Hand-over note after the visit to the security contractor at the industrial park.

They want a six-wheeled robot that patrols the park's roads and yards by itself, day and night, and carries parcels and tools between buildings on the same rounds. Guards do this on foot now, and can't watch and carry at once. They and their sister sites will take 50 a year.

What they need:

- Carry 100 kg, including a standard 600 x 400 mm crate. Loads up to 500 mm high must stay aboard and be visible from outside.
- Run at 2 m/s. Climb 10 degree ramps fully loaded, and stay parked there with the power off. Cross 50 mm steps at a crawl.
- Patrol 20 km on a charge, on the level with no cargo.
- Turn round on the spot, and move sideways up to a loading door.
- Drive forward through gates 1,200 mm wide. Length and height at most 1,600 mm each, for the garage bay.
- Weigh no more than 160 kg empty, for their van's ramp.
- Carry a camera whose eye is at least 1,150 mm up, to look over car bonnets. Light the road ahead and make announcements.
- Driving forward, stop before it touches a person, even fully loaded down the ramp. No single fault in the stop circuit may keep it moving.
- If it dies, one guard must be able to push it aside on the level.
- One person must be able to change the battery with hand tools, without lifting the robot.
- Live outdoors in rain: IP44.

Our maker is a sheet-metal and light machining shop. No moulds or press tools will be made for this volume, and every robot is put together by hand.

---

**What the wheels must do**

I budget 125 kg empty, but the pieces and bought units add up to about 143 kg, so I size for that. With cargo it is 243 kg, or 400 N a wheel. A 10 degree ramp pulls back with 243 x 9.81 x 0.174 = 414 N, which is 6.9 N m at each 200 mm wheel. I take 1,200 N upward on one wheel as the bump case and 1,000 N at axle height as the kerb case. Kerbs are taken at 0.25 m/s.

**Six steered wheels**

Fixed wheels with skid steering turn on the spot but can't move sideways. Roller wheels can, but their small rollers suit neither grit nor 50 mm steps. So each wheel steers. Turning on the spot needs 49.5 degrees at the corners, and sideways travel needs 90. The range is 120 each way.

The wheel is a bought 200 W hub motor with tyre, encoder and spring-applied brake. It gives 9 N m rated, against 6.9 plus rolling drag. At 190 rpm it runs at 2 m/s. The brake holds 12 N m without power.

**Turning a wheel with a cable in it**

The steering axis passes through the wheel's centre, so a bump puts little turning moment on it. Scrubbing the 84 mm tyre on the spot takes about 0.8 x 400 N x 0.021 m = 7 N m. A 50 W gear motor, 113:1 and then 28:44 teeth, gives 18 N m at 100 degrees a second, which is 31 W.

A motor on top of the shaft would be simpler, but the wheel's lead has to pass there. A slip ring would need ten cores, some at 15 A. Instead the shaft is hollow, the motor hangs beside it, and the lead twists over 170 mm. A steel block stops the fork at 124 degrees.

A kerb from the side loads the lower bearing with 1,000 x 234 / 83.5 = 2,800 N, well within a 6205. Gear and pinion are C45. At the 30 N m peak their contact pressure is an estimated 890 MPa, so the teeth need induction hardening, which the model doesn't call for yet.

The fork is one-sided, so the wheel comes off as a unit. It is a 50 x 10 mm bent strip. Bump and side kerb together give 187 N m in its bend: 224 MPa as a straight bar, and about 258 on the inside of the curve. S235 yields at 235, so it is S355.

**Springs between wheel and bed**

Rocking bogies share the load without springs, but pass every shock at 2 m/s into cargo and cameras. A single swing arm would tilt the steering axis with the wheel. Two parallel arms, 140 mm long and 120 apart, keep it upright. The bump, 115 mm outboard of their ends, puts 1,200 x 115 / 120 = 1,150 N into each.

Two coil-over dampers a wheel give 2 x 9.1 x (95/140)² = 8.4 N/mm. A full bed sinks 20 mm. The wheel rises 43 mm from its empty position, so about 24 remain when loaded.

**A frame on two levels**

Hanging the arms from a single frame at bed height would need brackets reaching 245 mm down to the lower pivots. Two spines of 40 mm square tube lie lower, and cut that to 130. Short risers carry the bed's rails and cross tubes above them, and motor leads run between. Six 3 mm S355 bulkheads carry the arm pivots, whose holes are drilled in line after welding.

Battery and drive electronics lie in two folded tubs under the spines. The battery slides out to the right on acetal runners.

**Bed, guard and tower**

The bed is 576 mm wide inside, and 880 long behind the tower's posts, so the crate lies lengthwise. A solid guard would hide the load. Smoke-clear acrylic, 4 mm thick, shows it and can be cemented. Polycarbonate is tougher, but scratches sooner. The guard's feet are slotted, because acrylic grows more than aluminium.

The tower stands at the front, with a 102 mm deep front wall and a head carried behind on two posts. Posts cost bed length, but take the head's weight straight down to the frame.

The body is 5052 aluminium: the bed tub weighs about 5.9 kg, and would weigh 17 in steel.

**Making fifty a year**

Panels are laser cut and folded, nearly all 2 mm thick with 2 mm inside radii, so they share one brake setting. Frame tubes are sawn, and drilled where needed. Columns, gear cases and arms are milled from 6061, since castings would need patterns or moulds. Each column's bearing seat and upper bore are cut in one set-up. The cheek plates beside it sit on two dowels, one in a slot, so any cheek fits any column. The bumper is an aluminium C extrusion, rolled to its bow, and holds a bought rubber contact edge.

**Stopping, and being pushed**

A two-channel safety relay reads the stop button, the bumper edge and the lidar's two outputs. It opens two contactors in series and drops all brakes.

Down the ramp, 720 N of braking less 414 leaves 306 N on 243 kg, so 2 m/s takes 1.59 m. The lidar sits 155 mm behind the bumper's face. A 2.3 m zone would therefore leave 0.55 m for the delay: 0.28 s if the motors hold the speed until the brakes bite, but only 0.11 s if the robot rolls free. So the zone is 4 m. In 0.4 s of free rolling the robot covers 0.94 m and reaches 2.68 m/s, and it stops in another 2.86 m. With the lidar's 0.155, that makes 3.95 m.

At a crawl, a muted lidar would leave the stop to the bumper edge, which reacts only to touch. Going forward, it therefore keeps a zone of 0.8 m: the same delay takes 0.24 m and ends at 0.93 m/s, and the stop takes another 0.34, in all 0.74 m from the lidar. It is muted only for backing away and moving sideways. Then only the ultrasonic probes and the cameras watch, outside the stop circuit; a risk assessment must settle what people need there.

Two buttons in the tail feed the brakes from a standby pack while both are held, so a dead robot rolls. A single one, if it stuck, would keep the brakes off. They are wired in series, and sit 40 mm apart so that one hand holds both.

**Building and servicing it**

Weld and coat the frame, then fit tubs, bumper and lidar. Hang the six wheel stations, each built up on the bench. Bolt on the bed, then its skins, tail and nose, then the tower with its front panel and roof. Lamps follow. The drive bay is plugged from above through the bed's floor and closed, the guard goes on, and the battery comes last.

**Check against the brief**

- Crate: met, 600 x 400 mm in 880 x 576. Payload: the 2 mm floor still has to be calculated for 100 kg. Sight of the load: the bed's walls hide its lowest 200 mm from the side, so they need windows unless the contractor agrees. The guard reaches 571 mm above the floor; its strength against a tipping crate is to be tested.
- Speed: met, 2 m/s. Parking on the ramp: met, 6.9 N m against 12. Climbing it: to be tested, as rolling drag of about 85 N brings the 6.9 to 8.3, against 9 rated.
- 50 mm step: met on paper. Each leading wheel needs 34.6 N m about the edge. Its motor gives 20 at peak, and the pair needs a further 586 N from the other four wheels, which give 800. To be tested.
- Range: to be tested. Rolling at 50 N takes about 400 Wh at 70 % efficiency, and the electronics 9.5 A x 24 V x 2.8 h = 640, from 1,440.
- Turning on the spot and moving sideways: met, 49.5 and 90 degrees of 120.
- Gates: met, 1,082 mm of 1,200 with the wheels turned, 994 straight ahead. Length: met, 1,441 of 1,600. Height: met, 1,454 of 1,600.
- Mass: met at about 143 kg of 160, but over my budget. To be weighed.
- Camera: met, 1,314 mm against 1,150. Two floodlights and two speakers are fitted; their reach is to be tested.
- Stopping before contact: to be tested, at 2 m/s and at a crawl. Both zones allow for 0.4 s of delay down the loaded ramp, and the real delay is still to be measured there. The long zone takes a ramp's slope for an obstacle, so the robot crawls on the short one from 2 m before the ramp's foot until its last wheels are past it.
- Single faults: missed, and to be tested once cured. The relay's channels, the contactors and the release buttons are doubled, but there is only one lidar, and a single board chooses its zone and mutes it. The lidar must become a safety scanner approved for outdoor use, which detects its own faults and has its zone chosen through two channels; it is larger, and a new bracket must find room for it under the nose. The model that follows has neither this scanner nor the gate named below, and can't be released without both.
- Pushing by hand: about 50 N, or 85 with cargo, to be tested. Missed if it dies while turning on the spot, as its wheels then only let it spin; it needs a way to straighten them without the battery.
- Battery: to be tried by one person, as four of its screws are reached from below, 175 mm off the ground.
- IP44: missed as drawn, since the tubs' 5 mm weep holes let a 1 mm wire in. With screened drains, to be tested, above all at the motor drivers.

Cargo has to be lifted over a 1,025 mm guard, which can strain a back or drop a crate. One side of the guard must open as a latched gate, down to the bed's 652 mm rim; its stiffness has to be worked out.

A weak spot I accept: the drive bay opens only with the bed empty. Others stay open. The beacon hides about 43 degrees of the camera's view to the left; the contractor must say if that will do, or the camera must stand higher. The guard's feet have only 0.1 mm of height to slide in, less than acrylic sheet varies, so they must be milled to thickness. The wheel leads' twisting life is unproven, and must be tested before release.

design.py (build123d, millimetres) builds the pieces and their assembly, and ends with product, the parts list, where each made piece names the folder of its shop programs. Its other words: bodies: what moves as one, the first standing still; joins: how the copies of a body hold; joints: a tree, each at 0 in the pose drawn; stops: copies that meet at the end of a range; loops: pins that close a linkage; couples: gears, screws, belts and cables; springs: their two ends; cables: drawn only; order: each copy with the way it comes from, and how far; show: about six seconds of the product at work; carries: the load of its use; yearly: how many are made in a year; spec: the ratings, loads, sizes and flows of such a product; drives: what moves each axis; tools: tool points with their payload; tolerances: datums, sizes and fits that matter, by piece. Part 1 of 5:

FILE: design.py
"""Six-wheeled patrol and transport robot: six sprung, steered hub wheels, a cargo bed and a sensor tower.

x runs rearward from the middle axle, y to the robot's right, z up from the floor.
The six wheel stations are alike: at a station, y points outward from the steering axis.
Panels that occur once are drawn in the robot's axes, so that their screw holes share one list.
"""
import math
from functools import cache

from build123d import *


# ---------------------------------------------------------------- running gear
WHEEL_D, TYRE_W = 200, 84
AXLE_PITCH, TRACK = 515, 880
AXLE_Z = WHEEL_D / 2
# name, row, side, steering angle as it stands
STATIONS = [("front left", -1, -1, -45), ("front right", -1, 1, 40), ("middle left", 0, -1, 55),
            ("middle right", 0, 1, -55), ("rear left", 1, -1, -50), ("rear right", 1, 1, 50)]
STEER_RANGE = 120  # each way from straight ahead; the stop block meets the fork at 124

# A wheel carries about 400 N with a full bed. Its station is sized for a bump of 1200 N, and for 1000 N against a kerb at axle height:
# the depth camera finds kerbs and steps, and the robot takes them at 0.25 m/s.
BUMP_LOAD, KERB_LOAD, BUMPER_LOAD = 1200, 1000, 1200  # the last is the push of all six wheels, on one end of the bumper

# suspension: two parallel arms and two upright coil-over dampers
OUTER_PIVOT_Y, ARM_L = -115, 140
INNER_PIVOT_Y = OUTER_PIVOT_Y - ARM_L
LOWER_PIVOT_Z, UPPER_PIVOT_Z = 165, 285
DROOP, BUMP = -6, 18  # degrees of the arms: the wheel drops 15 mm and rises 43 from where it rides empty; a full bed sinks it 20
PIVOT_D, PIVOT_HOLE, PIVOT_GRIP, PIVOT_BOLT = 12, 8.2, 80, (8, 90)  # the bolt clamps a sleeve between the plates, and the bushes turn on the sleeve
BUSH_D, BUSH_L, BUSH_FLANGE_D, BUSH_FLANGE, BUSH_PLAY, END_PLAY = 14, 12, 20, 1, 0.07, 0.4
CHEEK_T, BULKHEAD_T = 6, 3
SLEEVE_PLAY = 0.3  # room for the coat between the welded bulkheads, and to slide the arm in; the bolt draws the plates shut
OUTER_SLEEVE_L, INNER_SLEEVE_L, SLEEVE_EDGE = PIVOT_GRIP - 2 * CHEEK_T, PIVOT_GRIP - 2 * BULKHEAD_T - SLEEVE_PLAY, 0.3
ARM_W, ARM_ROOT_W = (length - 2 * BUSH_FLANGE - END_PLAY for length in (OUTER_SLEEVE_L, INNER_SLEEVE_L))
ARM_EYE_D, ARM_WEB, ARM_BLEND, ARM_ROOT_L = 24, 12, 9, 22
ARM_WINDOW_W, ARM_WINDOW_L, ARM_WINDOW_R = 36, 96, 7
DAMPER_ARM, DAMPER_L, DAMPER_X, DAMPER_EYE_W, DAMPER_PIN = 95, 170, 65, 12, 8
DAMPER_Y, DAMPER_TOP_Z = INNER_PIVOT_Y + DAMPER_ARM, LOWER_PIVOT_Z + DAMPER_L
DAMPER_D, DAMPER_EYE_D, SEAT_D, PISTON_Z, PISTON_H = 20, 16, 32, 84, 6
SPRING_D, SPRING_WIRE, SPRING_COILS, SPRING_Z, SPRING_L, SPRING_FREE = 30, 3.5, 9, 22, 118, 129  # as drawn a pair bears 136 N at the wheel, a sixth of the sprung weight
DAMPER_ROD_D, BUFFER_D, BUFFER_H, BUFFER_GRIP = 8, 19, 15, 0.1  # two bump rubbers of 390 N/mm take what is left of a bump before the pistons reach their ends
BAR_D, BAR_SEAT, BAR_L, BAR_THREAD = 12, 12.03, 2 * DAMPER_X - DAMPER_EYE_W, 13
PRESS, N7, SLIP, LEAD = 0.03, 0.02, 0.04, 0.5  # interference, that of a bearing in aluminium, clearance, and lead-in chamfer

# post: column, gear case and two cheeks
BEARINGS = {"6205": (25, 52, 15), "6004": (20, 42, 12), "6804": (20, 32, 7)}  # bore, outside, width
H7, HEAD_SPRING = 0.02, (36.5, 41.5, 1)  # the upper steering bearing slides in its seat, on a wave spring: bore, outside, fitted height
COLUMN_Z, CASE_Z, LID_Z, LID_T = 234, 326, 398, 3
COLUMN_W, COLUMN_IN, COLUMN_OUT, COLUMN_R, COLUMN_BORE = PIVOT_GRIP - 2 * CHEEK_T, -32, 33, 6, 46
COLUMN_H, COLUMN_SEAT, SEAL_W = CASE_Z - COLUMN_Z, 24, 7
CASE_W, CASE_IN, CASE_OUT, CASE_R, CASE_H = PIVOT_GRIP, -83, 41, 6, LID_Z - CASE_Z
CASE_WALL, CASE_FLOOR, POCKET_R, SPIGOT_H, CASE_BORE = 4, 14, 18, 3, 36
CASE_BOLTS = [(x, y) for x in (-26, 26) for y in (-24, 24)]
LID_BOLTS = [(x, y) for x in (-34, 34) for y in (CASE_IN + CASE_R, CASE_OUT - CASE_R)]
CHEEK_BOLTS = [(-22, 266), (-22, 302), (22, 302)]
CHEEK_DOWELS, DOWEL_D, DOWEL_L, DOWEL_FIT, DOWEL_DEPTH = [(-22, 246), (10, 314)], 5, 12, 0.02, 7  # tight in the column, sliding in the cheek
DOWEL_TRAVEL = 1  # the upper dowel's room along its slot in the cheek
CHEEK_OUTLINE = [(36, CASE_Z, 2), (36, 292, 4), (-12, 292, 8), (-12, 238, 6), (-78, 232, 20), (-101, 200, 30), (-101, 151, 13), (-129, 151, 13), (-129, 300, 20), (-90, CASE_Z, 10)]
CHEEK_WINDOW = (-98, 256, 20, 12)  # y, z, length, width
STOP_BOLTS, STOP_BOLT_Z, STOP_T = (-20, 20), 268, 8
STOP_OUTLINE = [(4, 211, 1), (4, 219, 3), (14, 240, 10), (14, 258, 3), (27, 258, 3), (27, 278, 3)]
HOME_BOLTS, HOME_BOLT_Z, HOME_T, HOME_NOSE, HOME_GAP = (-16, 16), 333, 12, 8, 0.8
GLAND_Z, GLAND_D = 388, 12

# steering train: 50 W gear motor 113:1, then 28:44, gives 18 N m and 100 degrees a second
MODULE, GEAR_TEETH, PINION_TEETH, BACKLASH, FACE_W = 1.5, 44, 28, 0.1, 12
MOTOR_Y = -MODULE * (GEAR_TEETH + PINION_TEETH) / 2
MOTOR_D, MOTOR_L, MOTOR_PILOT, MOTOR_PCD, MOTOR_SHAFT = 42, 96, 22, 35, 12
MOTOR_BOLTS = [(MOTOR_PCD / 2 * math.cos(a), MOTOR_Y + MOTOR_PCD / 2 * math.sin(a)) for a in map(math.radians, range(45, 360, 90))]
CASE_COUNTERBORE, MOTOR_COUNTERBORE, CASE_SINKS = 6, 5, {5: 9.5, 4: 8}  # depths, and diameters by screw
GEAR_Z, GEAR_H, GEAR_HUB, GEAR_BORE, TEETH_Z = CASE_Z + CASE_FLOOR, 18, 27, 20, 2
KEY_W, KEY_L, KEY_Z, KEY_SEAT, GEAR_KEYWAY = 6, 14, 9, 3.5, 12.8  # DIN 6885 6 x 6
PINION_KEY_W, PINION_KEYWAY = 4, 7.8  # DIN 6885 4 x 4
PINION_SEAT, PINION_WASHER_T, END_THREAD = GEAR_Z + TEETH_Z - CASE_Z, 1.5, 10
MOTOR_SHAFT_END = PINION_SEAT + FACE_W - 0.5  # the end screw clamps bearing and pinion on the shaft's shoulder
GEAR_HOLES, GEAR_HOLE_D, GEAR_HOLE_PCD = 6, 12, 44
VANE_D, VANE_HUB, VANE_T, VANE_Z = 60, 30, 3, GEAR_Z + GEAR_H
# The pinion's journal runs in a 6804 in a bridge, whose spigot sits in the pinion's well
PINION_H, PINION_SHOULDER, PINION_JOURNAL, PINION_WELL = FACE_W + 1 + BEARINGS["6804"][2], 23, 20.01, 48
PINION_OUTSIDE = [(MODULE * (PINION_TEETH + 2), 0), (MODULE * (PINION_TEETH + 2), FACE_W), (PINION_SHOULDER, FACE_W), (PINION_SHOULDER, FACE_W + 1),
                  (PINION_JOURNAL, FACE_W + 1), (PINION_JOURNAL, PINION_H - 0.2, -LEAD)]
BRIDGE_T, BRIDGE_SPIGOT, BRIDGE_BOLTS = 5, 2, [(-28, 8), (28, 8)]
BRIDGE_OUTLINE = [(34, 20.5, 4), (34, -2, 8), (14, -24.5, 10)]
BRIDGE_TOP = CASE_Z + PINION_SEAT + PINION_H
LEDGE_H, LEDGE_BOLTS = BRIDGE_TOP - BRIDGE_T - CASE_Z, [(x, MOTOR_Y + y) for x, y in BRIDGE_BOLTS]
FORK_Z, FORK_T, FORK_W, FORK_HEAD, FORK_Y, FORK_R, FORK_PILOT, FORK_PCD = 218, 10, 50, 58, -70, 20, 20, 42
CLIP_Z, CLIP_X, CLIP_T, CLIP_W, WHEEL_CABLE = 180, 11, 1.5, 10, 7
FLANGE_D, FLANGE_T, CABLE_SLOT_W, CABLE_SLOT_H = 56, 15, 8, 13
SHAFT_NECK, SHAFT_END, SHAFT_PILOT_H, SHAFT_BORE, SHAFT_TOP_BORE, SHAFT_BORE_END = 139, 156, 4, 16, 10, 100
NUT_THREAD, NUT_PITCH = 16, 1.5  # M16 x 1.5 on the steering shaft and on the axle
# Turned outlines: diameter, height, and at a corner its radius or, if negative, its chamfer.
SHAFT_OUTSIDE = [(FORK_PILOT, -SHAFT_PILOT_H, -LEAD), (FORK_PILOT, 0), (FLANGE_D, 0, -LEAD), (FLANGE_D, FLANGE_T, -LEAD), (30, FLANGE_T), (30, 25, -1),
                 (25.01, 25), (25.01, 40), (24, 42), (24, 110, -0.3), (GEAR_BORE, 110), (GEAR_BORE, SHAFT_NECK, -LEAD), (NUT_THREAD, SHAFT_NECK), (NUT_THREAD, SHAFT_END, -1)]
SHAFT_THREAD_FROM = 141.5
GEAR_OUTSIDE = [(GEAR_HUB, 0, -0.3), (GEAR_HUB, TEETH_Z), (MODULE * (GEAR_TEETH + 2), TEETH_Z), (MODULE * (GEAR_TEETH + 2), TEETH_Z + FACE_W), (VANE_HUB, TEETH_Z + FACE_W), (VANE_HUB, GEAR_H, -0.3)]

# The bought 8 inch hub wheel, along its axle from the tyre's middle outward.
RIM_D, RIM_Z, CAP_D, CAP_Z, COVER_Z = 126, TYRE_W / 2, 138, 54, -52
RIM_WELL = [(RIM_D, -27), (118, -18), (118, 32), (RIM_D, 38)]  # keys the tyre
HUB_PCD, HUB_BOLTS = 122, 6  # the inner cover's screws
BRAKE_D, BRAKE_Z, BRAKE_L, BRAKE_GAP = 108, -67, 32, 0.5  # the brake's drum stands out of the inner cover
STATOR_D, STATOR_FROM, STATOR_TO, AIR_GAP = 99, -22, 22, 0.5  # over its windings
AXLE_D, AXLE_END, AXLE_TIP, AXLE_FLATS, AXLE_THREAD_TO, AXLE_PLAY = 25, -101, 48, 14, -74, 0.1
WHEEL_SOCKET_D, WHEEL_SOCKET_L, WHEEL_PLUG_Z, WHEEL_PLUG_BOOT = 12, 12, AXLE_END - 17, 20  # the socket passes through axle nut and fork
TREAD_BLOCKS, TREAD_DEPTH, TREAD_GROOVE, TREAD_BAND, SHOULDER_R = 26, 4, 5, 12, 30

# ---------------------------------------------------------------- chassis
TUBE, TUBE_WALL, RAIL_WALL, TUBE_R, VENT_D = 40, 1.5, 1.2, 3, 5  # the spines have the thicker wall
SPINE_Y, SPINE_Z, SPINE_FROM, SPINE_TO = 140, 315, -625, 580
BED_Z, RIM_TOP = 450, 652
RAIL_Y, RAIL_Z, RAIL_FROM, RAIL_TO = 290, BED_Z - TUBE / 2, -590, 560
CROSS_XS, FRONT_CROSS_X, CROSS_L = (-345, 70, 345, 540), RAIL_FROM + TUBE / 2, 2 * RAIL_Y - TUBE
RISER_XS, RISER_L = (FRONT_CROSS_X, *CROSS_XS[:3]), RAIL_Z - SPINE_Z - TUBE
SPINE_TOP, SPINE_OUT, SPINE_IN = SPINE_Z + TUBE / 2, SPINE_Y + TUBE / 2, SPINE_Y - TUBE / 2
BED_BOLT_Y, RIVET_NUT_D = 200, 9
BULKHEAD_Z = 148
BULKHEAD_OUTLINE = [(135, 180, 20), (164, BULKHEAD_Z, 6), (199, BULKHEAD_Z, 8), (199, 296, 15), (294, 322, 12), (294, 349, 12), (SPINE_OUT + 0.2, 349, 2),
                    (SPINE_OUT + 0.2, SPINE_Z - TUBE / 2), (SPINE_IN, SPINE_Z - TUBE / 2)]
BULKHEAD_WINDOW, BULKHEAD_WINDOW_Z = (300, 70, 15), 238
T, BEND_R = 2, 2  # every body panel: thickness and inside radius
WEB_Y, WEB_W, WEB_HOLE_Z = 170, PIVOT_GRIP - 2 * BULKHEAD_T, 232
WEB_LINE = [(21, BULKHEAD_Z + T), (0, BULKHEAD_Z + T), (0, SPINE_Z - TUBE / 2), (-20, SPINE_Z - TUBE / 2)]
SET = T + BEND_R  # from a folded corner to the start of its bend
TUB_L, TUB_Z, TUB_TOP, TUB_BOLT_X, BAY_X, BAY_LID_T = 420, 175, 330, 150, AXLE_PITCH / 2, 1
TUB_FLOOR, BAY_LID_Z, TUB_GAP = TUB_Z + T, SPINE_TOP - TUBE_R, 0.5
WEEP_D, WEEP_X, WEEP_Y = 5, 196, -40  # a weep hole at each end of a tub's floor, from the tub's middle
# The battery slides in on two runners, between their ribs, until it meets the far wall; its handle and plugs face the hatch
BATTERY_SIZE, BATTERY_BOLTS, BATTERY_HOLE, HANDLE = (220, 260, 100), (180, 200), 7, (110, 38, 10)
BATTERY_AT, HANDLE_X = (-320, BATTERY_SIZE[1] / 2 - SPINE_OUT), -25
RUNNER_W, RUNNER_L, RUNNER_T, RIB_W, RIB_H, RIB_LEAD, RUNNER_PLAY, RUNNER_BOLT_Y, RUNNER_PILOT = 38, 310, 8, 10, 8, (5, 25), 0.5, 100, 3.2
BATTERY_Z, RUNNER_X = TUB_FLOOR + RUNNER_T, BATTERY_SIZE[0] / 2 + RUNNER_PLAY
HATCH_OPENING, HATCH_SIZE, HATCH_Z, HATCH_BOLTS = (230, 108), (272, 120), 238, (252, 56)
DRIVER_XS, DRIVER_Y, DRIVER_SIZE, DRIVER_SOCKET_Y = (120, BAY_X, 395), 112, (120, 76, 32), 88
FUSE_AT, CONTACTORS, BUS_AT, CONVERTER_AT = (95, 0), [(150, -36), (150, 36)], (210, 0), (280, 0)
BOARD_AT, RELAY_AT, RELAY_SIZE = (395, 26), (395, -46), (110, 45, 75)
BOARD_SIZE, BOARD_T, BOARD_HOLES, STANDOFF_H = (110, 80), 1.6, (100, 70), 10
BOARD_PLUGS = {"supply": (-47, 0), "head": (-24, 31), "right lamp": (4, 31), "release": (28, 31), "bus": (47, 0), "relay": (14, -31), "left lamp": (-30, -31)}
# The drive bay is wired and serviced from above, through a hatch in the bed's floor and a cover that slides out aft; its leads leave beside the cover
BAY_OPENING, BAY_COVER_SIZE, BAY_GASKET_T, BAY_BOLT_XS, BAY_BOLT_Y, LANE_Y = (355, 144), (390, 178), 2, (110, 205, 305, 405), 81, 103
TRUNKS = {name: (300 + 22 * i, side * LANE_Y) for side, names in ((-1, ("edge", "stop", "left lamp", "key")), (1, ("head", "right lamp", "main", "release"))) for i, name in enumerate(names)}
FLOOR_OPENINGS, FLOOR_OPENING_W, FLOOR_OPENING_R = ((100, 318), (372, 505)), 240, 35
FLOOR_HATCH_X, FLOOR_HATCH_SIZE, FLOOR_BOLT_PITCH = 302.5, (440, 300), (192, 282)
GROMMET_HOLE, GROMMET_WALLS, POWER_Z, CHARGE_HOLE = 22, 7, 238, (-140, 90)
COVER_X, COVER_W, COVER_FROM, COVER_TO, COVER_BOLT_Y, COVER_BOLT_ZS = -598, 290, 184, 290, 163, (205, 262)
COVER_HOLES, COVER_HOLE_D, COVER_SLOT = [(-95, 198), (0, 198), (95, 198), (-95, 242), (95, 242)], 5, (262, 24)  # the slot by its height and length
BUMPER_X, BUMPER_Z, BUMPER_R, BUMPER_ARC, BUMPER_W, BUMPER_H = -747.5, 320, 2500, 21.4, 25, 40
CARRIER_BACK, CARRIER_WALL, CARRIER_MOUTH, CARRIER_R = 6, 4, 20, 1  # the bar is an open aluminium C, whose lips hold the foot of the rubber edge
EDGE_W, EDGE_H, EDGE_R, EDGE_FOOT = 40, 38, 9, 11
BUMPER_ARM_T, BUMPER_ARM_H, BUMPER_ARM_R, BUMPER_BOLT_XS, TAB_END_Y, CARRIER_BOLT_YS = 6, 30, 14, (-605, -577), 210, (185, 201)
LIDAR_X, LIDAR_Z, LIDAR_TOP, LIDAR_W, LIDAR_FRONT, LIDAR_D, LIDAR_H = -645, 320, 413, 104, -694, 70, 66
LIDAR_GAP, LIDAR_GAP_END, LIDAR_BOLT_Y = (360, 390), -618, 28
LIDAR_BOLT_XS, LIDAR_GUARD_BOLT_Z, LIDAR_HOOD_BOLT_Z = (-632, -607), 340, 401
SOCKET_X, SOCKET_Z, SOCKET_W, SOCKET_BOLT_X = -180, 348, 70, 20

# ---------------------------------------------------------------- bed
BED_Y, WALL_Y, BED_FRONT, BED_REAR, TAIL_X = 330, 290, -545, 560, 635
BOW_X, BOW_Y = -597, 292
FRONT_WALL_Y = WALL_Y - SET - 1
DRAIN_D, DRAIN_XS, DRAIN_Y = 12, (-525, 505), 255  # rain leaves the bed at its corners, outboard of the belly tubs
NOSE_X, NOSE_Y, NOSE_CHIN, NOSE_HEEL = -665, 212, 475, 455
UPRIGHT_XS, UPRIGHT_WEB, SKIN_BOLT_ZS, SKIN_SLOT, SKIN_HEM = (-331, 247, 452), -16, (474, 606), 26, 16
RIGHT_UPRIGHT_X = -175  # the right skin has a fourth screw in its lower row
PROBE_XS, PROBE_Z, PROBE_D, PROBE_HOLE, NOSE_PROBE = (-389, 372), 550, 20, 20.3, (165, 532)
WINDOW_W, WINDOW_H, WINDOW_Z, WINDOW_BOLT_Y = 250, 36, 512, 140
MARKER_Y, MARKER_Z, MARKER_W, MARKER_H, MARKER_BOLT_Y, MARKER_BOLT_DZ = 155, 598, 20, 46, 180, 18
NOSE_BOLTS = [(-648, 622), (-648, 520)]
TAIL_BOLT, CONTROL_X, CONTROL_ZS, CONTROL_HOLE, PLUG_AT = (575, 534), 606, (612, 562, 505), 22.3, (520, 478)
TAIL_PROBE_Y, TAIL_HOLE_Y, RELEASE_Y, RELEASE_Z, PACK_X, PACK_SIZE = 200, 305, 20, 600, 595, (50, 130, 70)  # rear probes, the two brake release buttons and their standby pack
RISER_HOLE, RISER_Y, RISER_X, LEAD_HOLE = 30, 95, -628, 16  # way of the cables through the deck
CHIN_HOLE_X, CHIN_HOLE_Y, CARRIER_WINDOW = -626, 184, (590, 300, 90)  # way of the cables into the nose; height and size of a lightening window
GUARD_T, GUARD_Y, GUARD_REAR, GUARD_TOP, GUARD_FOOT_W, GUARD_FOOT_T = 4, 323, 612, 1025, 26, 8
GUARD_BEND_R, GUARD_LAP, GUARD_TIP = 6, 5, 3  # the return's inside radius; how far its outer face laps the tower, and ends off it
GUARD_BOLT_XS, GUARD_REAR_BOLT_YS = range(-480, 521, 200), (-200, 0, 200)
SPACER_D, SPACER_FLANGE, SPACER_FLANGE_T, SPACER_L = 8, 18, 1.5, GUARD_FOOT_T + 0.1  # the screws clamp sleeves, on which the feet slide
# floodlights: each stands in an upright foot, bolted through a thick lug that is welded in as the deck's corner
LAMP_Y, LAMP_PIVOT, LAMP_FORK_W, LAMP_FOOT_L, LAMP_FOOT_H, LAMP_T, LAMP_BEND_R = 324, (-626, 674), 44, 38, 38, 3, 3
LAMP_W, LAMP_R, LAMP_CENTRE, LAMP_FRONT, LAMP_CORNER = 124, 51, (-12, 72), 36, (17, 21)  # its barrel's centre from the pivot; the corners are cut so wide and so high
LAMP_BROW, LAMP_BROW_R, LAMP_WINDOW, LAMP_FIN_ARC, LAMP_FIN_STEP, LAMP_GROOVE = 5, 4, (94, 60, 5), 60, 15, (4, 12)
LUG_T, LUG_X, LUG_Y = 6, -560, 254  # the lug's thickness, and its two seams with the deck
LENS_D, LENS_PITCH, BEZEL_BOLTS, CAP_BOLT_XS = 27, 30, (56, 79), (-22, -5)

# ---------------------------------------------------------------- tower
TOWER_Y, TOWER_X, WALL_X, HEAD_X, HEAD_Z, ROOF_Z = 250, -705, -603, -325, 1010, 1240
BROW_Z, BROW_X, ROOF_REAR, SLOPE, SLOPE_L = 1180, -633, -303, 18, 128
SLOPE_OUT = Vector(math.cos(math.radians(SLOPE)), 0, math.sin(math.radians(SLOPE)))
SLOPE_DOWN = Vector(SLOPE_OUT.Z, 0, -SLOPE_OUT.X)
EAVE = Vector(ROOF_REAR, 0, ROOF_Z) + SLOPE_DOWN * SLOPE_L
BROW_UP = Vector(BROW_X - TOWER_X, 0, ROOF_Z - BROW_Z).normalized()
BROW_IN = Vector(BROW_UP.Z, 0, -BROW_UP.X)
FLANGE_W, FLANGE_BOLT, FRONT_BOLT_ZS, ROOF_BOLT_XS = 28, 17, (675, 810, 945, 1080), (-546, -402)
ROOF_FLANGE_W, ROOF_FLANGE_R, ROOF_BOLT, LAP_GAP = 23, 12, 14, 0.5
VENT_Z, VENT_W, VENT_H, POST_HOLE_Z = 975, 240, 12, 835
POST_SIZE, POST_VENT_Z, POST_FOOT_L, POST_FOOT_T, TOWER_BOLT_X, TOWER_BOLT_YS = (40, 25), 20, 65, 5, -625, (135, 190)
POST_Z = BED_Z + T + POST_FOOT_T
POST_L = HEAD_Z - POST_Z
GRILLE_AT, GRILLE_RINGS, GRILLE_PITCH, GRILLE_HOLE, SPEAKER_BOLTS = (-614, 1072), 7, 6, 3, 82
SLOT_W, SLOT_H, SLOT_Z = 400, 16, 1075
AERIAL_Z, AERIAL_W, AERIAL_FACE_W, AERIAL_H, AERIAL_DEPTH, AERIAL_BOLT_Y = 702, 200, 140, 92, 22, 62
BEACON_AT, CAMERA_AT, BUTTON_AT, ROOF_PCD, ROOF_HOLE = (-540, -135), (-550, 25), (-565, 178), 56, 14
CAMERA_PAN, CAMERA_TILT, CAMERA_BALL_Z, CAMERA_RIM_Z = 80, 35, 74, 80
COMPUTER_AT, COMPUTER_SIZE, COMPUTER_BOLTS, ROUTER_Z, ROUTER_BOLT_Y = (-450, 0), (160, 220, 60), (130, 190), 860, 45
FLAP_GRIP, FLAP_GRIP_W = 14, 120
FLAP_OPEN, HINGE_Y, HINGE_W, HINGE_BOLT, HINGE_OFFSET = 120, 160, 50, 20, 4
FLAP_SEAL_W, FLAP_SEAL_T, FLAP_SEAL_BITE, LIP_H = 11, 6, 1, 22
REAR_CAMERA_DOWN, REAR_CAMERA_DIP = 62, 15  # its head is set to look 15 degrees below the horizon
SATELLITE_AT = (-385, 0)  # a flat aerial with the sky over it

# ---------------------------------------------------------------- fasteners
# Pivots, lamps and wheels have lock nuts; the thin shaft nuts go on with thread locker, and screws in metal threads have a nylon locking patch.
CLEARANCE = {3: 3.4, 4: 4.5, 5: 5.5, 6: 6.6, 8: 9}
PITCH = {3: 0.5, 4: 0.7, 5: 0.8, 6: 1, 8: 1.25, 12: 1.5}
CLINCH = {4: (5.4, 7.9, 2), 5: (6.4, 8.7, 2), 6: (8.7, 11, 4)}  # hole, body, height
TAPPED = {"cheek": 12, "case": 14, "stop": 10, "lid": 9, "home": 9, "bridge": 13}  # depths of thread
UP, DOWN, AFT, FORE = Vector(0, 0, 1), Vector(0, 0, -1), Vector(1, 0, 0), Vector(-1, 0, 0)
RIGHT, LEFT, SIDES = Vector(0, 1, 0), Vector(0, -1, 0), (-1, 1)
RISING, HANGING = (Align.CENTER, Align.CENTER, Align.MIN), (Align.CENTER, Align.CENTER, Align.MAX)


# ================================================================ drawing aids
def facing(point, way, across=None):
    """A place at point whose z axis points along way."""
    return Plane(Vector(point), x_dir=across, z_dir=way).location


def behind(places, depth):
    """The places of the nuts on the far side of what the screws at places pass through."""
    return [p * Pos(0, 0, -depth) * Rot(180, 0, 0) for p in places]


def grid(size, centre=(0, 0)):
    return [(centre[0] + i * size[0] / 2, centre[1] + j * size[1] / 2) for i in SIDES for j in SIDES]


def ring(pcd, count, start=0, centre=(0, 0)):
    angles = [math.radians(start + 360 * k / count) for k in range(count)]
    return [(centre[0] + pcd / 2 * math.cos(a), centre[1] + pcd / 2 * math.sin(a)) for a in angles]


def mirrored(half):
    """An outline from its right half."""
    return [*half, *[(-p[0], *p[1:]) for p in reversed(half)]]


def about_level(half):
    """An outline from its upper half."""
    return [*half, *[(p[0], -p[1], *p[2:]) for p in reversed(half)]]


def outline(plane, corners):
    """A polygon on plane. A third number at a corner is its radius or, if negative, its chamfer."""
    with BuildSketch(plane) as sketch:
        with BuildLine():
            Polyline([c[:2] for c in corners], close=True)
        make_face()
        for u, v, size in (c for c in corners if len(c) > 2):
            corner = sketch.vertices().sort_by_distance((u, v, 0))[0]
            if size > 0:
                fillet(corner, size)
            else:
                chamfer(corner, -size)
    return sketch.sketch


def turned(*corners):
    """The half section of a turned piece about z, from (diameter, height) corners."""
    return outline(Plane.XZ, [(c[0] / 2, *c[1:]) for c in corners])


def strip(plane, line, t=T, r=BEND_R):
    """The section of a folded sheet: its metal lies on the left of line."""
    points = [Vector(p) for p in line]
    ways = [(b - a).normalized() for a, b in zip(points, points[1:])]
    near, far = [], []
    for point, a, b in zip(points, [ways[0], *ways], [*ways, ways[-1]]):
        other = point + UP.cross(a + b) * (t / (1 + a.dot(b)))
        turn = a.cross(b).Z
        radii = ((), ()) if abs(turn) < 1e-9 else ((r + t,), (r,)) if turn > 0 else ((r,), (r + t,))
        near.append((point.X, point.Y, *radii[0]))
        far.append((other.X, other.Y, *radii[1]))
    return outline(plane, near + far[::-1])


def flange(start, end, inward, leg, length):
    """Section and length of a square flange along the outer corner start to end; inward points into the sheet, leg along the flange."""
    start, end = Vector(start), Vector(end)
    normal = Vector(inward).cross(Vector(leg))
    origin = start if normal.dot(end - start) > 0 else end
    return strip(Plane(origin, x_dir=inward, z_dir=normal), [(0, length), (0, 0), (SET + 1, 0)]), (end - start).length


def drill(places, d, depth=3 * T):
    """Holes from each place down its z axis."""
    with Locations(*places):
        Cylinder(d / 2, depth, align=HANGING, mode=Mode.SUBTRACT)


def tap(places, d, depth):
    """Blind tapped holes: the thread, and three pitches of core hole under it."""
    drill(places, d, depth)
    drill(places, d - PITCH[d], depth + 3 * PITCH[d])


def sunk_heads(places, d):
    """The heads of a bought unit's own socket screws, each in its counterbore."""
    drill(places, d + 1.5, d / 2 + 0.3)
    with Locations(*[place * Pos(0, 0, -0.3) for place in places]):
        Cylinder(d / 2, d / 2, align=HANGING)
    for place in places:
        extrude(place * hexagon(d / 2), d / 3, dir=-place.z_axis.direction, mode=Mode.SUBTRACT)


def rod(d, start, end, mode=Mode.ADD):
    """A cylinder on the z axis."""
    with Locations((0, 0, min(start, end))):
        Cylinder(d / 2, abs(end - start), align=RISING, mode=mode)


def block(xs, ys, zs, mode=Mode.ADD):
    """A box between pairs of coordinates."""
    with Locations(tuple(sum(pair) / 2 for pair in (xs, ys, zs))):
        Box(*(abs(b - a) for a, b in (xs, ys, zs)), mode=mode)


def tube_section(plane, w=TUBE, h=TUBE, wall=TUBE_WALL, r=TUBE_R):
    with BuildSketch(plane) as sketch:
        RectangleRounded(w, h, r)
        RectangleRounded(w - 2 * wall, h - 2 * wall, r - wall, mode=Mode.SUBTRACT)
    return sketch.sketch


def hexagon(flats, z=0):
    with BuildSketch(Plane.XY.offset(z)) as sketch:
        RegularPolygon(flats / 2, 6, major_radius=False)
    return sketch.sketch


def teeth(count, z):
    """Involute spur teeth, 20 degrees, with a tooth on +x."""
    pitch_r, angle = MODULE * count / 2, math.radians(20)
    base, tip, root = pitch_r * math.cos(angle), pitch_r + MODULE, pitch_r - 1.25 * MODULE
    involute = lambda a: math.tan(a) - a
    half = lambda r: (math.pi * MODULE / 2 - BACKLASH) / (2 * pitch_r) + involute(angle) - involute(math.acos(min(base / r, 1)))
    polar = lambda r, a: (r * math.cos(a), r * math.sin(a))
    foot, blend = root + 0.3 * MODULE, 0.25 * MODULE / root
    radii = [foot + (tip - foot) * k / 4 for k in range(5)]
    with BuildSketch(Plane.XY.offset(z)) as sketch:
        with BuildLine():
            for k in range(count):
                middle, gap = 2 * math.pi * k / count, math.pi / count
                for s in SIDES:
                    Spline([polar(r, middle + s * half(r)) for r in radii])
                    ThreePointArc(polar(foot, middle + s * half(foot)), polar(root + 0.1 * MODULE, middle + s * (half(foot) + 0.3 * blend)), polar(root, middle + s * (half(foot) + blend)))
                ThreePointArc(polar(tip, middle - half(tip)), polar(tip, middle), polar(tip, middle + half(tip)))
                ThreePointArc(polar(root, middle + half(foot) + blend), polar(root, middle + gap), polar(root, middle + 2 * gap - half(foot) - blend))
        make_face()
    return sketch.sketch


def damper_stroke(angle):
    """How far the rod has gone in, with the arms raised by angle."""
    a = math.radians(angle)
    return DAMPER_L - math.hypot(DAMPER_ARM * (1 - math.cos(a)), DAMPER_L - DAMPER_ARM * math.sin(a))


def pinion_angle(steer):
    """The pinion's turn at which its teeth mesh with the gear of a fork turned by steer."""
    return 90 - (0.5 + (90 + steer) * GEAR_TEETH / 360) * 360 / PINION_TEETH


# ================================================================ places shared by holes and screws
def on_sides(points, y):
    """Places on both flanks, facing outward, from (x, z) points."""
    return [facing((x, s * y, z), (0, s, 0), AFT) for s in SIDES for x, z in points]


def on_level(points, z, way=UP):
    return [facing((x, y, z), way, AFT) for x, y in points]


def on_front(points, x, way=FORE):
    return [facing((x, y, z), way, RIGHT) for y, z in points]


def on_slope(out, down, y=0):
    """A point measured from the eave: out from the head's sloping back, and down along it."""
    return EAVE + SLOPE_OUT * out + SLOPE_DOWN * down + RIGHT * y


def on_bumper(y):
    """A point on the back of the bumper bar, in plan."""
    return Vector(BUMPER_X + BUMPER_R - math.sqrt((BUMPER_R - BUMPER_W / 2) ** 2 - y ** 2), y, 0)


def xz(point):
    return point.X, point.Z


COLUMN_CHEEK_HOLES = [facing((s * COLUMN_W / 2, y, z - COLUMN_Z), (s, 0, 0)) for s in SIDES for y, z in CHEEK_BOLTS]
COLUMN_DOWEL_HOLES = [facing((s * COLUMN_W / 2, y, z - COLUMN_Z), (s, 0, 0)) for s in SIDES for y, z in CHEEK_DOWELS]
CHEEK_PIVOT_HOLES = on_level([(0, 0), (0, LOWER_PIVOT_Z - UPPER_PIVOT_Z)], CHEEK_T)
CHEEK_DOWEL_HOLE, CHEEK_DOWEL_SLOT = on_level([(y - OUTER_PIVOT_Y, z - UPPER_PIVOT_Z) for y, z in CHEEK_DOWELS], CHEEK_T)
DOWEL_LINE = (CHEEK_DOWEL_SLOT.position - CHEEK_DOWEL_HOLE.position).normalized()
CHEEK_SCREW_HOLES = on_level([(y - OUTER_PIVOT_Y, z - UPPER_PIVOT_Z) for y, z in CHEEK_BOLTS], CHEEK_T)
BULKHEAD_PIVOT_HOLES = on_level([(s * (TRACK / 2 + INNER_PIVOT_Y), z) for s in SIDES for z in (LOWER_PIVOT_Z, UPPER_PIVOT_Z)], BULKHEAD_T)
GEAR_HOLE_PLACES = on_level(ring(GEAR_HOLE_PCD, GEAR_HOLES, 30), TEETH_Z + FACE_W)
COLUMN_STOP_HOLES = [facing((x, COLUMN_OUT, STOP_BOLT_Z - COLUMN_Z), RIGHT) for x in STOP_BOLTS]
CASE_HOME_HOLES = [facing((x, CASE_OUT, HOME_BOLT_Z - CASE_Z), RIGHT) for x in HOME_BOLTS]
CASE_NOSE_HOLE, CASE_GLAND_HOLE = facing((0, CASE_OUT, VANE_Z + VANE_T / 2 - CASE_Z), RIGHT), facing((CASE_W / 2, 0, GLAND_Z - CASE_Z), AFT)
FORK_CLIP_HOLE = facing((CLIP_X, FORK_Y - FORK_T, CLIP_Z - FORK_Z), LEFT)
LAMP_PIVOT_HOLE, LAMP_FOOT_HOLE = facing((0, LAMP_FORK_W / 2, LAMP_PIVOT[1] - RIM_TOP), RIGHT), Pos(0, 0, LAMP_T)
FRONT_BULKHEAD_X = -AXLE_PITCH - PIVOT_GRIP / 2
TUB_SCREWS = on_sides([(bay * BAY_X + i * TUB_BOLT_X, SPINE_Z) for bay in SIDES for i in SIDES], SPINE_OUT + T)
HATCH_SCREWS = [facing((x, SPINE_OUT + 2 * T, z), RIGHT) for x, z in grid(HATCH_BOLTS, (BATTERY_AT[0], HATCH_Z))]
BATTERY_SCREWS = on_level(grid(BATTERY_BOLTS, BATTERY_AT), TUB_Z, DOWN)
RUNNERS = [Pos(BATTERY_AT[0] + s * RUNNER_X, 0, TUB_FLOOR) * Rot(0, 0, 90 - 90 * s) for s in SIDES]
RUNNER_HOLES = [(BATTERY_BOLTS[0] / 2 - RUNNER_X, s * (BATTERY_AT[1] + i * BATTERY_BOLTS[1] / 2)) for s in SIDES for i in SIDES]
RUNNER_PILOTS = [(RIB_W / 2, s * RUNNER_BOLT_Y) for s in SIDES]
RUNNER_SCREWS = [runner * place for runner in RUNNERS for place in on_level(RUNNER_PILOTS, -T, DOWN)]
DRIVERS = [(x, s * DRIVER_Y) for x in DRIVER_XS for s in SIDES]
UNIT_BOLTS = {"Motor driver": [(-45, 0), (45, 0)], "Converter": [(0, -40), (0, 40)], "Contactor": [(0, -28), (0, 28)], "Fuse holder": [(0, -30), (0, 30)],
              "Distributor": [(0, -40), (0, 40)], "Safety relay": [(-45, 0), (45, 0)], "Standby pack": [(0, -50), (0, 50)]}
UNITS = {"Motor driver": DRIVERS, "Converter": [CONVERTER_AT], "Contactor": CONTACTORS, "Fuse holder": [FUSE_AT], "Distributor": [BUS_AT], "Safety relay": [RELAY_AT]}
UNIT_SCREWS = on_level([(x + u, y + v) for name, spots in UNITS.items() for x, y in spots for u, v in UNIT_BOLTS[name]], TUB_Z, DOWN)
STANDOFFS = on_level(grid(BOARD_HOLES, BOARD_AT), TUB_Z)
LID_GROMMETS, TRUNK_GROMMETS = on_level([(x, s * LANE_Y) for x in DRIVER_XS for s in SIDES], BAY_LID_Z), on_level([*TRUNKS.values(), CHARGE_HOLE], BAY_LID_Z)
BAY_BOLTS = [(x - BAY_X, s * BAY_BOLT_Y) for x in BAY_BOLT_XS for s in SIDES]
BAY_SCREWS = on_level([(BAY_X + x, y) for x, y in BAY_BOLTS], BAY_LID_Z + BAY_GASKET_T + T)
FLOOR_BOLTS = [(i * FLOOR_BOLT_PITCH[0], s * FLOOR_BOLT_PITCH[1] / 2) for i in (-1, 0, 1) for s in SIDES]
FLOOR_SCREWS = on_level([(FLOOR_HATCH_X + x, y) for x, y in FLOOR_BOLTS], BED_Z + 2 * T)
TUB_GROMMETS = [facing((s * (BAY_X - TUB_L / 2), 0, POWER_Z), (-s, 0, 0)) for s in SIDES]
COVER_SCREWS = on_front([(s * COVER_BOLT_Y, z) for s in SIDES for z in COVER_BOLT_ZS], FRONT_BULKHEAD_X - T)
BUMPER_SCREWS = on_sides([(x, SPINE_Z) for x in BUMPER_BOLT_XS], SPINE_OUT + BUMPER_ARM_T)
BUMPER, BUMPER_ARMS = Pos(BUMPER_X, 0, BUMPER_Z), [Pos(0, 0, SPINE_Z) * Rot(90 - 90 * s, 0, 0) for s in SIDES]
TAB_FROM, TAB_TO = on_bumper(SPINE_OUT + BUMPER_ARM_T + BUMPER_ARM_R), on_bumper(TAB_END_Y)
on_tab = lambda y: TAB_FROM + (TAB_TO - TAB_FROM) * ((y - TAB_FROM.Y) / (TAB_TO.Y - TAB_FROM.Y))
TAB_HOLES = [facing(on_tab(y), UP.cross(TAB_TO - TAB_FROM), UP) for y in CARRIER_BOLT_YS]
CARRIER_SCREWS = [arm * hole * Pos(0, 0, CARRIER_BACK + 0.04) for arm in BUMPER_ARMS for hole in TAB_HOLES]  # from inside the C, which bows 0.04 off the flat tab
CARRIER_HOLES = [BUMPER.inverse() * screw * Pos(0, 0, 1) for screw in CARRIER_SCREWS]
LIDAR_BRACKET_SCREWS = on_front([(s * LIDAR_BOLT_Y, RAIL_Z) for s in SIDES], RAIL_FROM - T)
LIDAR_SCREWS = on_level([(LIDAR_X, s * 22) for s in SIDES], LIDAR_Z, DOWN)
LIDAR_GUARD_SCREWS = on_sides([(x, z) for x in LIDAR_BOLT_XS for z in (LIDAR_GUARD_BOLT_Z, LIDAR_HOOD_BOLT_Z)], LIDAR_W / 2)
SOCKET_SCREWS = on_level([(SOCKET_X + s * SOCKET_BOLT_X, RAIL_Y) for s in SIDES], RAIL_Z - TUBE / 2 - T, DOWN)
BED_SCREWS = on_level([(x, s * BED_BOLT_Y) for x in CROSS_XS[1:] for s in SIDES], BED_Z + T)
FOOT_SCREWS = on_level([(CROSS_XS[0], s * BED_BOLT_Y) for s in SIDES], POST_Z)
UPRIGHT_SPOTS = [(x, s) for s in SIDES for x in UPRIGHT_XS] + [(RIGHT_UPRIGHT_X, 1)]
SKIN_SPOTS = [facing((x, s * BED_Y, z), RIGHT * s, AFT) for x, s in UPRIGHT_SPOTS for z in SKIN_BOLT_ZS]
SKIN_SCREWS = SKIN_SPOTS[:-1]
TAIL_SCREWS = on_sides([TAIL_BOLT], BED_Y)
CONTROLS = [facing((CONTROL_X, BED_Y, z), RIGHT, AFT) for z in CONTROL_ZS]
NOSE_SCREWS = on_sides(NOSE_BOLTS, NOSE_Y)
WINDOW_SCREWS = on_front([(s * WINDOW_BOLT_Y, WINDOW_Z) for s in SIDES], BOW_X - 2 * T)
MARKER_SCREWS = on_front([(s * MARKER_BOLT_Y, MARKER_Z + i * MARKER_BOLT_DZ) for s in SIDES for i in SIDES], NOSE_X)
SIDE_PROBES = on_sides([(x, PROBE_Z) for x in PROBE_XS], BED_Y)
CORNER_PROBES = [facing(((BED_FRONT + BOW_X) / 2, s * (BED_Y + BOW_Y) / 2, PROBE_Z), (BOW_Y - BED_Y, s * (BED_FRONT - BOW_X), 0), DOWN) for s in SIDES]
NOSE_PROBES = on_front([(s * NOSE_PROBE[0], NOSE_PROBE[1]) for s in SIDES], NOSE_X)
TAIL_PROBES, RELEASE_BUTTONS = on_front([(s * TAIL_PROBE_Y, PROBE_Z) for s in SIDES], TAIL_X, AFT), on_front([(s * RELEASE_Y, RELEASE_Z) for s in SIDES], TAIL_X, AFT)
END_HOLES, TAIL_HOLES = on_front([(s * TAIL_HOLE_Y, PROBE_Z) for s in SIDES], BED_REAR + T, AFT), on_level([(CONTROL_X, s * LANE_Y) for s in SIDES], BED_Z, DOWN)
PACK_SCREWS = on_level([(PACK_X + x, y) for x, y in UNIT_BOLTS["Standby pack"]], BED_Z, DOWN)
CHIN_FROM, CHIN_TO = Vector(NOSE_X, 0, NOSE_CHIN), Vector(BOW_X - 1.5, 0, NOSE_HEEL)
CHIN_HOLES = [facing(CHIN_FROM + (CHIN_TO - CHIN_FROM) * ((CHIN_HOLE_X - NOSE_X) / (CHIN_TO.X - NOSE_X)) + RIGHT * (s * CHIN_HOLE_Y), LEFT.cross(CHIN_FROM - CHIN_TO)) for s in SIDES]
BOW_HOLES = on_front([(s * CHIN_HOLE_Y, PROBE_Z + 15) for s in SIDES], BOW_X - T)
UPRIGHT_HOLE = facing((UPRIGHT_WEB, (WALL_Y + T - BED_Y) / 2, PROBE_Z - BED_Z), FORE)
POST_SIDE_HOLE = facing((0, POST_SIZE[1] / 2, POST_HOLE_Z - POST_Z), RIGHT)
LIDAR_HOLE = facing((RAIL_FROM, 0, LIDAR_Z + 24), AFT)
DECK_HOLES = on_level([(RISER_X, s * RISER_Y) for s in SIDES], RIM_TOP + T)
TOWER_SCREWS = on_level([(TOWER_BOLT_X, s * y) for s in SIDES for y in TOWER_BOLT_YS], RIM_TOP + T)
LAMP_SCREWS = on_level([(LAMP_PIVOT[0], s * LAMP_Y) for s in SIDES], RIM_TOP + LAMP_T)
GUARD_GRIP = SPACER_L + SPACER_FLANGE_T
GUARD_BOLT_Y, GUARD_REAR_BOLT_X = GUARD_Y - GUARD_T - GUARD_FOOT_W / 2, GUARD_REAR - GUARD_T - GUARD_FOOT_W / 2
GUARD_SCREWS = on_level([(x, s * GUARD_BOLT_Y) for s in SIDES for x in GUARD_BOLT_XS], RIM_TOP + GUARD_GRIP)
GUARD_REAR_SCREWS = on_level([(GUARD_REAR_BOLT_X, y) for y in GUARD_REAR_BOLT_YS], RIM_TOP + GUARD_GRIP)
BROW = Vector(TOWER_X, 0, BROW_Z)
FRONT_BOLTS = [(TOWER_X + FLANGE_BOLT, z) for z in FRONT_BOLT_ZS] + [xz(BROW + BROW_UP * 48 + BROW_IN * FLANGE_BOLT)]
ROOF_BOLTS = [(x, ROOF_Z - ROOF_BOLT) for x in ROOF_BOLT_XS] + [xz(on_slope(-ROOF_BOLT, -SLOPE_L / 2))]
FRONT_SCREWS, ROOF_SCREWS = on_sides(FRONT_BOLTS, TOWER_Y), on_sides(ROOF_BOLTS, TOWER_Y + T)
SPEAKER_SCREWS = on_sides(grid((SPEAKER_BOLTS, SPEAKER_BOLTS), GRILLE_AT), TOWER_Y)
AERIAL_SCREWS = on_front([(s * AERIAL_BOLT_Y, AERIAL_Z) for s in SIDES], TOWER_X + T, AFT)
COMPUTER_SCREWS = on_level(grid(COMPUTER_BOLTS, COMPUTER_AT), HEAD_Z, DOWN)
ROUTER_SCREWS = on_front([(s * ROUTER_BOLT_Y, ROUTER_Z) for s in SIDES], WALL_X, AFT)
ROOF_UNIT_SCREWS = on_level(ring(ROOF_PCD, 3, 0, BEACON_AT) + ring(ROOF_PCD, 3, 0, CAMERA_AT), ROOF_Z - T, DOWN)
REAR_CAMERA = facing(on_slope(0, REAR_CAMERA_DOWN - SLOPE_L), SLOPE_OUT, RIGHT)
REAR_CAMERA_SCREWS = behind([REAR_CAMERA * Pos(s * 16, 0, 0) for s in SIDES], T)
HINGE_YS = [s * HINGE_Y + i * HINGE_W / 4 for s in SIDES for i in SIDES]
ROOF_HINGE_SCREWS = [facing(on_slope(-T, -HINGE_BOLT, y), -SLOPE_OUT) for y in HINGE_YS]

FLAP_HINGE_SCREWS = [facing(on_slope(-HINGE_BOLT, -T, y), -SLOPE_DOWN) for y in HINGE_YS]


# ================================================================ suspension
def arm(damper):
    """Origin on the inner pivot, which runs along x."""
    eyes = (0, DAMPER_ARM, ARM_L) if damper else (0, ARM_L)
    with BuildPart() as part:
        with BuildSketch(Plane.YZ) as side:
            with Locations((ARM_L / 2, 0)):
                Rectangle(ARM_L, ARM_WEB)
            with Locations(*[(y, 0) for y in eyes]):
                Circle(ARM_EYE_D / 2)
            fillet([v for v in side.vertices() if abs(abs(v.Y) - ARM_WEB / 2) < 1e-6], ARM_BLEND)
            with Locations((0, 0), (ARM_L, 0)):
                Circle(BUSH_D / 2, mode=Mode.SUBTRACT)
            if damper:
                with Locations((DAMPER_ARM, 0)):
                    Circle(BAR_SEAT / 2, mode=Mode.SUBTRACT)
        extrude(amount=ARM_ROOT_W / 2, both=True)
        for s in SIDES:
            block((s * ARM_W / 2, s * ARM_ROOT_W), (ARM_ROOT_L, 2 * ARM_L), (-ARM_EYE_D, ARM_EYE_D), Mode.SUBTRACT)
        with BuildSketch():
            with Locations((0, ARM_L / 2)):
                RectangleRounded(ARM_WINDOW_W, ARM_WINDOW_L, ARM_WINDOW_R)
        extrude(amount=ARM_EYE_D, both=True, mode=Mode.SUBTRACT)
        mouths = [e for e in part.edges().filter_by(GeomType.CIRCLE) if e.radius < BUSH_D / 2 + 0.1 and abs(e.arc_center.X) > ARM_WINDOW_W / 2 + 1]
        chamfer(mouths, LEAD)
    return part.part


def make_lower_arm():
    return arm(damper=True)


def make_upper_arm():
    return arm(damper=False)


def make_damper_bar():
    """Bright bar that carries a damper at each end: bonded into the lower arm, welded into the bulkheads."""
    with BuildPart() as part:
        revolve(turned((0, -BAR_L / 2), (BAR_D, -BAR_L / 2, -LEAD), (BAR_D, BAR_L / 2, -LEAD), (0, BAR_L / 2)), Axis.Z)
        tap([facing((0, 0, s * BAR_L / 2), (0, 0, s)) for s in SIDES], 6, BAR_THREAD)
    return part.part


def make_spring():
    with BuildPart() as part:
        rod(SPRING_D, 0, SPRING_L)
        rod(SPRING_D - 2 * SPRING_WIRE, 0, SPRING_L, Mode.SUBTRACT)
    return part.part


def damper_eye(z):
    with Locations(facing((0, 0, z), AFT)):
        Cylinder(DAMPER_EYE_D / 2, DAMPER_EYE_W - END_PLAY)
        Cylinder((DAMPER_PIN + SLIP) / 2, DAMPER_EYE_W, mode=Mode.SUBTRACT)


def make_damper_rod():
    """Origin in the lower eye. The piston ends the travel both ways; the rebound cushion under it is not drawn"""
    with BuildPart() as part:
        revolve(turned((0, 5), (10, 5), (10, SPRING_Z - 5), (SEAT_D, SPRING_Z - 3), (SEAT_D, SPRING_Z), (DAMPER_ROD_D, SPRING_Z), (DAMPER_ROD_D, PISTON_Z),
                       (15.9, PISTON_Z), (15.9, PISTON_Z + PISTON_H), (0, PISTON_Z + PISTON_H)), Axis.Z)
        damper_eye(0)
    return part.part


def make_damper_body():
    low, high, guide = PISTON_Z + damper_stroke(DROOP), PISTON_Z + PISTON_H + damper_stroke(BUMP), DAMPER_ROD_D + 0.1
    with BuildPart() as part:
        revolve(turned((guide, low - 10), (DAMPER_D, low - 10, -1), (DAMPER_D, DAMPER_L - 16, -1), (10, DAMPER_L - 16), (10, DAMPER_L - 5), (0, DAMPER_L - 5), (0, high), (16, high), (16, low), (guide, low)), Axis.Z)
        damper_eye(DAMPER_L)
    return part.part


def make_bump_rubber():
    """It grips the rod; the damper's body squeezes it over the last 2 mm of the stroke."""
    bore = DAMPER_ROD_D - BUFFER_GRIP
    with BuildPart() as part:
        revolve(turned((bore, 0), (BUFFER_D, 0), (BUFFER_D, BUFFER_H, -1), (bore, BUFFER_H)), Axis.Z)
    return part.part


def make_preload_ring():
    with BuildPart() as part:
        rod(SEAT_D, 0, 7)
        rod(DAMPER_D, 0, 7, Mode.SUBTRACT)
    return part.part


def make_pivot_bush():
    bore, end = PIVOT_D + BUSH_PLAY, BUSH_FLANGE - BUSH_L
    with BuildPart() as part:
        revolve(turned((bore, BUSH_FLANGE), (BUSH_FLANGE_D, BUSH_FLANGE), (BUSH_FLANGE_D, 0), (BUSH_D + PRESS, 0), (BUSH_D + PRESS, end, -0.3), (bore, end)), Axis.Z)
    return part.part


def pivot_sleeve(length):
    with BuildPart() as part:
        revolve(turned((PIVOT_HOLE, -length / 2), (PIVOT_D, -length / 2, -SLEEVE_EDGE), (PIVOT_D, length / 2, -SLEEVE_EDGE), (PIVOT_HOLE, length / 2)), Axis.Z)
    return part.part


def make_inner_sleeve():
    return pivot_sleeve(INNER_SLEEVE_L)


def make_outer_sleeve():
    return pivot_sleeve(OUTER_SLEEVE_L)


# ================================================================ post and steering
def make_cheek():
    """Origin on the upper pivot; x is the station's y. The lower dowel locates it; the upper one clocks it, in a slot that points at the lower."""
    with BuildPart() as part:
        extrude(outline(Plane.XY, [(y - OUTER_PIVOT_Y, z - UPPER_PIVOT_Z, r) for y, z, r in CHEEK_OUTLINE]), CHEEK_T)
        drill(CHEEK_PIVOT_HOLES, PIVOT_HOLE, CHEEK_T)
        drill([CHEEK_DOWEL_HOLE], DOWEL_D + DOWEL_FIT, CHEEK_T)
        drill(CHEEK_SCREW_HOLES, CLEARANCE[6], CHEEK_T)
        with BuildSketch():
            with Locations((CHEEK_WINDOW[0] - OUTER_PIVOT_Y, CHEEK_WINDOW[1] - UPPER_PIVOT_Z)):
                SlotCenterToCenter(*CHEEK_WINDOW[2:])
            with Locations((CHEEK_DOWEL_SLOT.position.X, CHEEK_DOWEL_SLOT.position.Y)):
                SlotCenterToCenter(DOWEL_TRAVEL, DOWEL_D + DOWEL_FIT, rotation=math.degrees(math.atan2(DOWEL_LINE.Y, DOWEL_LINE.X)))
        extrude(amount=CHEEK_T, mode=Mode.SUBTRACT)
    return part.part


def make_column():
    """Origin in the underside. Its seat takes a 6205 bearing and a 30 x 52 x 7 seal."""
    seat = BEARINGS["6205"][1] - N7
    with BuildPart() as part:
        extrude(outline(Plane.XY, mirrored([(COLUMN_W / 2, COLUMN_IN), (COLUMN_W / 2, COLUMN_OUT, COLUMN_R)])), COLUMN_H)
        revolve(turned((0, 0), (seat + 2 * LEAD, 0), (seat, LEAD), (seat, COLUMN_SEAT), (COLUMN_BORE, COLUMN_SEAT), (COLUMN_BORE, COLUMN_H - LEAD), (COLUMN_BORE + 2 * LEAD, COLUMN_H), (0, COLUMN_H)), Axis.Z, mode=Mode.SUBTRACT)
        tap(on_level(CASE_BOLTS, COLUMN_H), 5, TAPPED["case"])
        tap(COLUMN_CHEEK_HOLES, 6, TAPPED["cheek"])
        drill(COLUMN_DOWEL_HOLES, DOWEL_D - DOWEL_FIT, DOWEL_DEPTH)
        tap(COLUMN_STOP_HOLES, 5, TAPPED["stop"])
    return part.part


def case_plan(inset, r, z):
    half = CASE_W / 2 - inset
    return outline(Plane.XY.offset(z), mirrored([(half, CASE_IN + inset, r), (half, CASE_OUT - inset, r)]))


def make_gear_case():
    """Origin in the underside, on the steering axis. Its seat takes a 6004 bearing and the wave spring under it."""
    seat, width = BEARINGS["6004"][1] + H7, BEARINGS["6004"][2] + HEAD_SPRING[2]
    with BuildPart() as part:
        extrude(case_plan(0, CASE_R, 0), CASE_H)
        revolve(turned((0, 0), (COLUMN_BORE - SLIP, 0), (COLUMN_BORE - SLIP, -SPIGOT_H, -LEAD), (0, -SPIGOT_H)), Axis.Z)
        extrude(case_plan(CASE_WALL, POCKET_R, LEDGE_H), CASE_H, mode=Mode.SUBTRACT)
        with BuildSketch(Plane.XY.offset(CASE_FLOOR)):
            RectangleRounded(CASE_W - 2 * CASE_WALL, 2 * (CASE_OUT - CASE_WALL), POCKET_R)
            with Locations((0, MOTOR_Y)):
                Circle(PINION_WELL / 2)
        extrude(amount=LEDGE_H - CASE_FLOOR, mode=Mode.SUBTRACT)
        tap(on_level(LEDGE_BOLTS, LEDGE_H), 5, TAPPED["bridge"])
        revolve(turned((0, CASE_FLOOR), (seat + 2 * LEAD, CASE_FLOOR), (seat, CASE_FLOOR - LEAD), (seat, CASE_FLOOR - width), (CASE_BORE, CASE_FLOOR - width), (CASE_BORE, -SPIGOT_H), (0, -SPIGOT_H)), Axis.Z, mode=Mode.SUBTRACT)
        drill(on_level([(0, MOTOR_Y)], CASE_FLOOR), MOTOR_PILOT, CASE_FLOOR)
        for bolts, d, depth in ((CASE_BOLTS, 5, CASE_COUNTERBORE), (MOTOR_BOLTS, 4, MOTOR_COUNTERBORE)):
            drill(on_level(bolts, CASE_FLOOR), CLEARANCE[d], CASE_FLOOR)
            drill(on_level(bolts, CASE_FLOOR), CASE_SINKS[d], depth)
        tap(on_level(LID_BOLTS, CASE_H), 4, TAPPED["lid"])
        tap(CASE_HOME_HOLES, 4, TAPPED["home"])
        drill([CASE_NOSE_HOLE], HOME_NOSE + 0.5, CASE_WALL + 1)
        drill([CASE_GLAND_HOLE], GLAND_D, CASE_WALL + 1)
    return part.part


def make_case_lid():
    """Set in liquid gasket over the greased gears; neither is drawn"""
    with BuildPart() as part:
        extrude(case_plan(0, CASE_R, 0), LID_T)
        drill(on_level(LID_BOLTS, LID_T), CLEARANCE[4], LID_T)
    return part.part


def make_pinion_bridge():
    """Origin in its top face, on the pinion's axis. The bearing's outer ring slides in its bore."""
    bore, depth = BEARINGS["6804"][1] + H7, BRIDGE_T + BRIDGE_SPIGOT
    with BuildPart() as part:
        revolve(turned((0, -depth), (PINION_WELL - SLIP, -depth, -LEAD), (PINION_WELL - SLIP, -BRIDGE_T), (0, -BRIDGE_T)), Axis.Z)
        extrude(outline(Plane.XY, mirrored(BRIDGE_OUTLINE)), depth, dir=DOWN, mode=Mode.INTERSECT)
        extrude(outline(Plane.XY, mirrored(BRIDGE_OUTLINE)), BRIDGE_T, dir=DOWN)
        revolve(turned((0, 0), (bore, 0), (bore, LEAD - depth), (bore + 2 * LEAD, -depth), (0, -depth)), Axis.Z, mode=Mode.SUBTRACT)
        drill(on_level(BRIDGE_BOLTS, 0), CLEARANCE[5], BRIDGE_T)
    return part.part
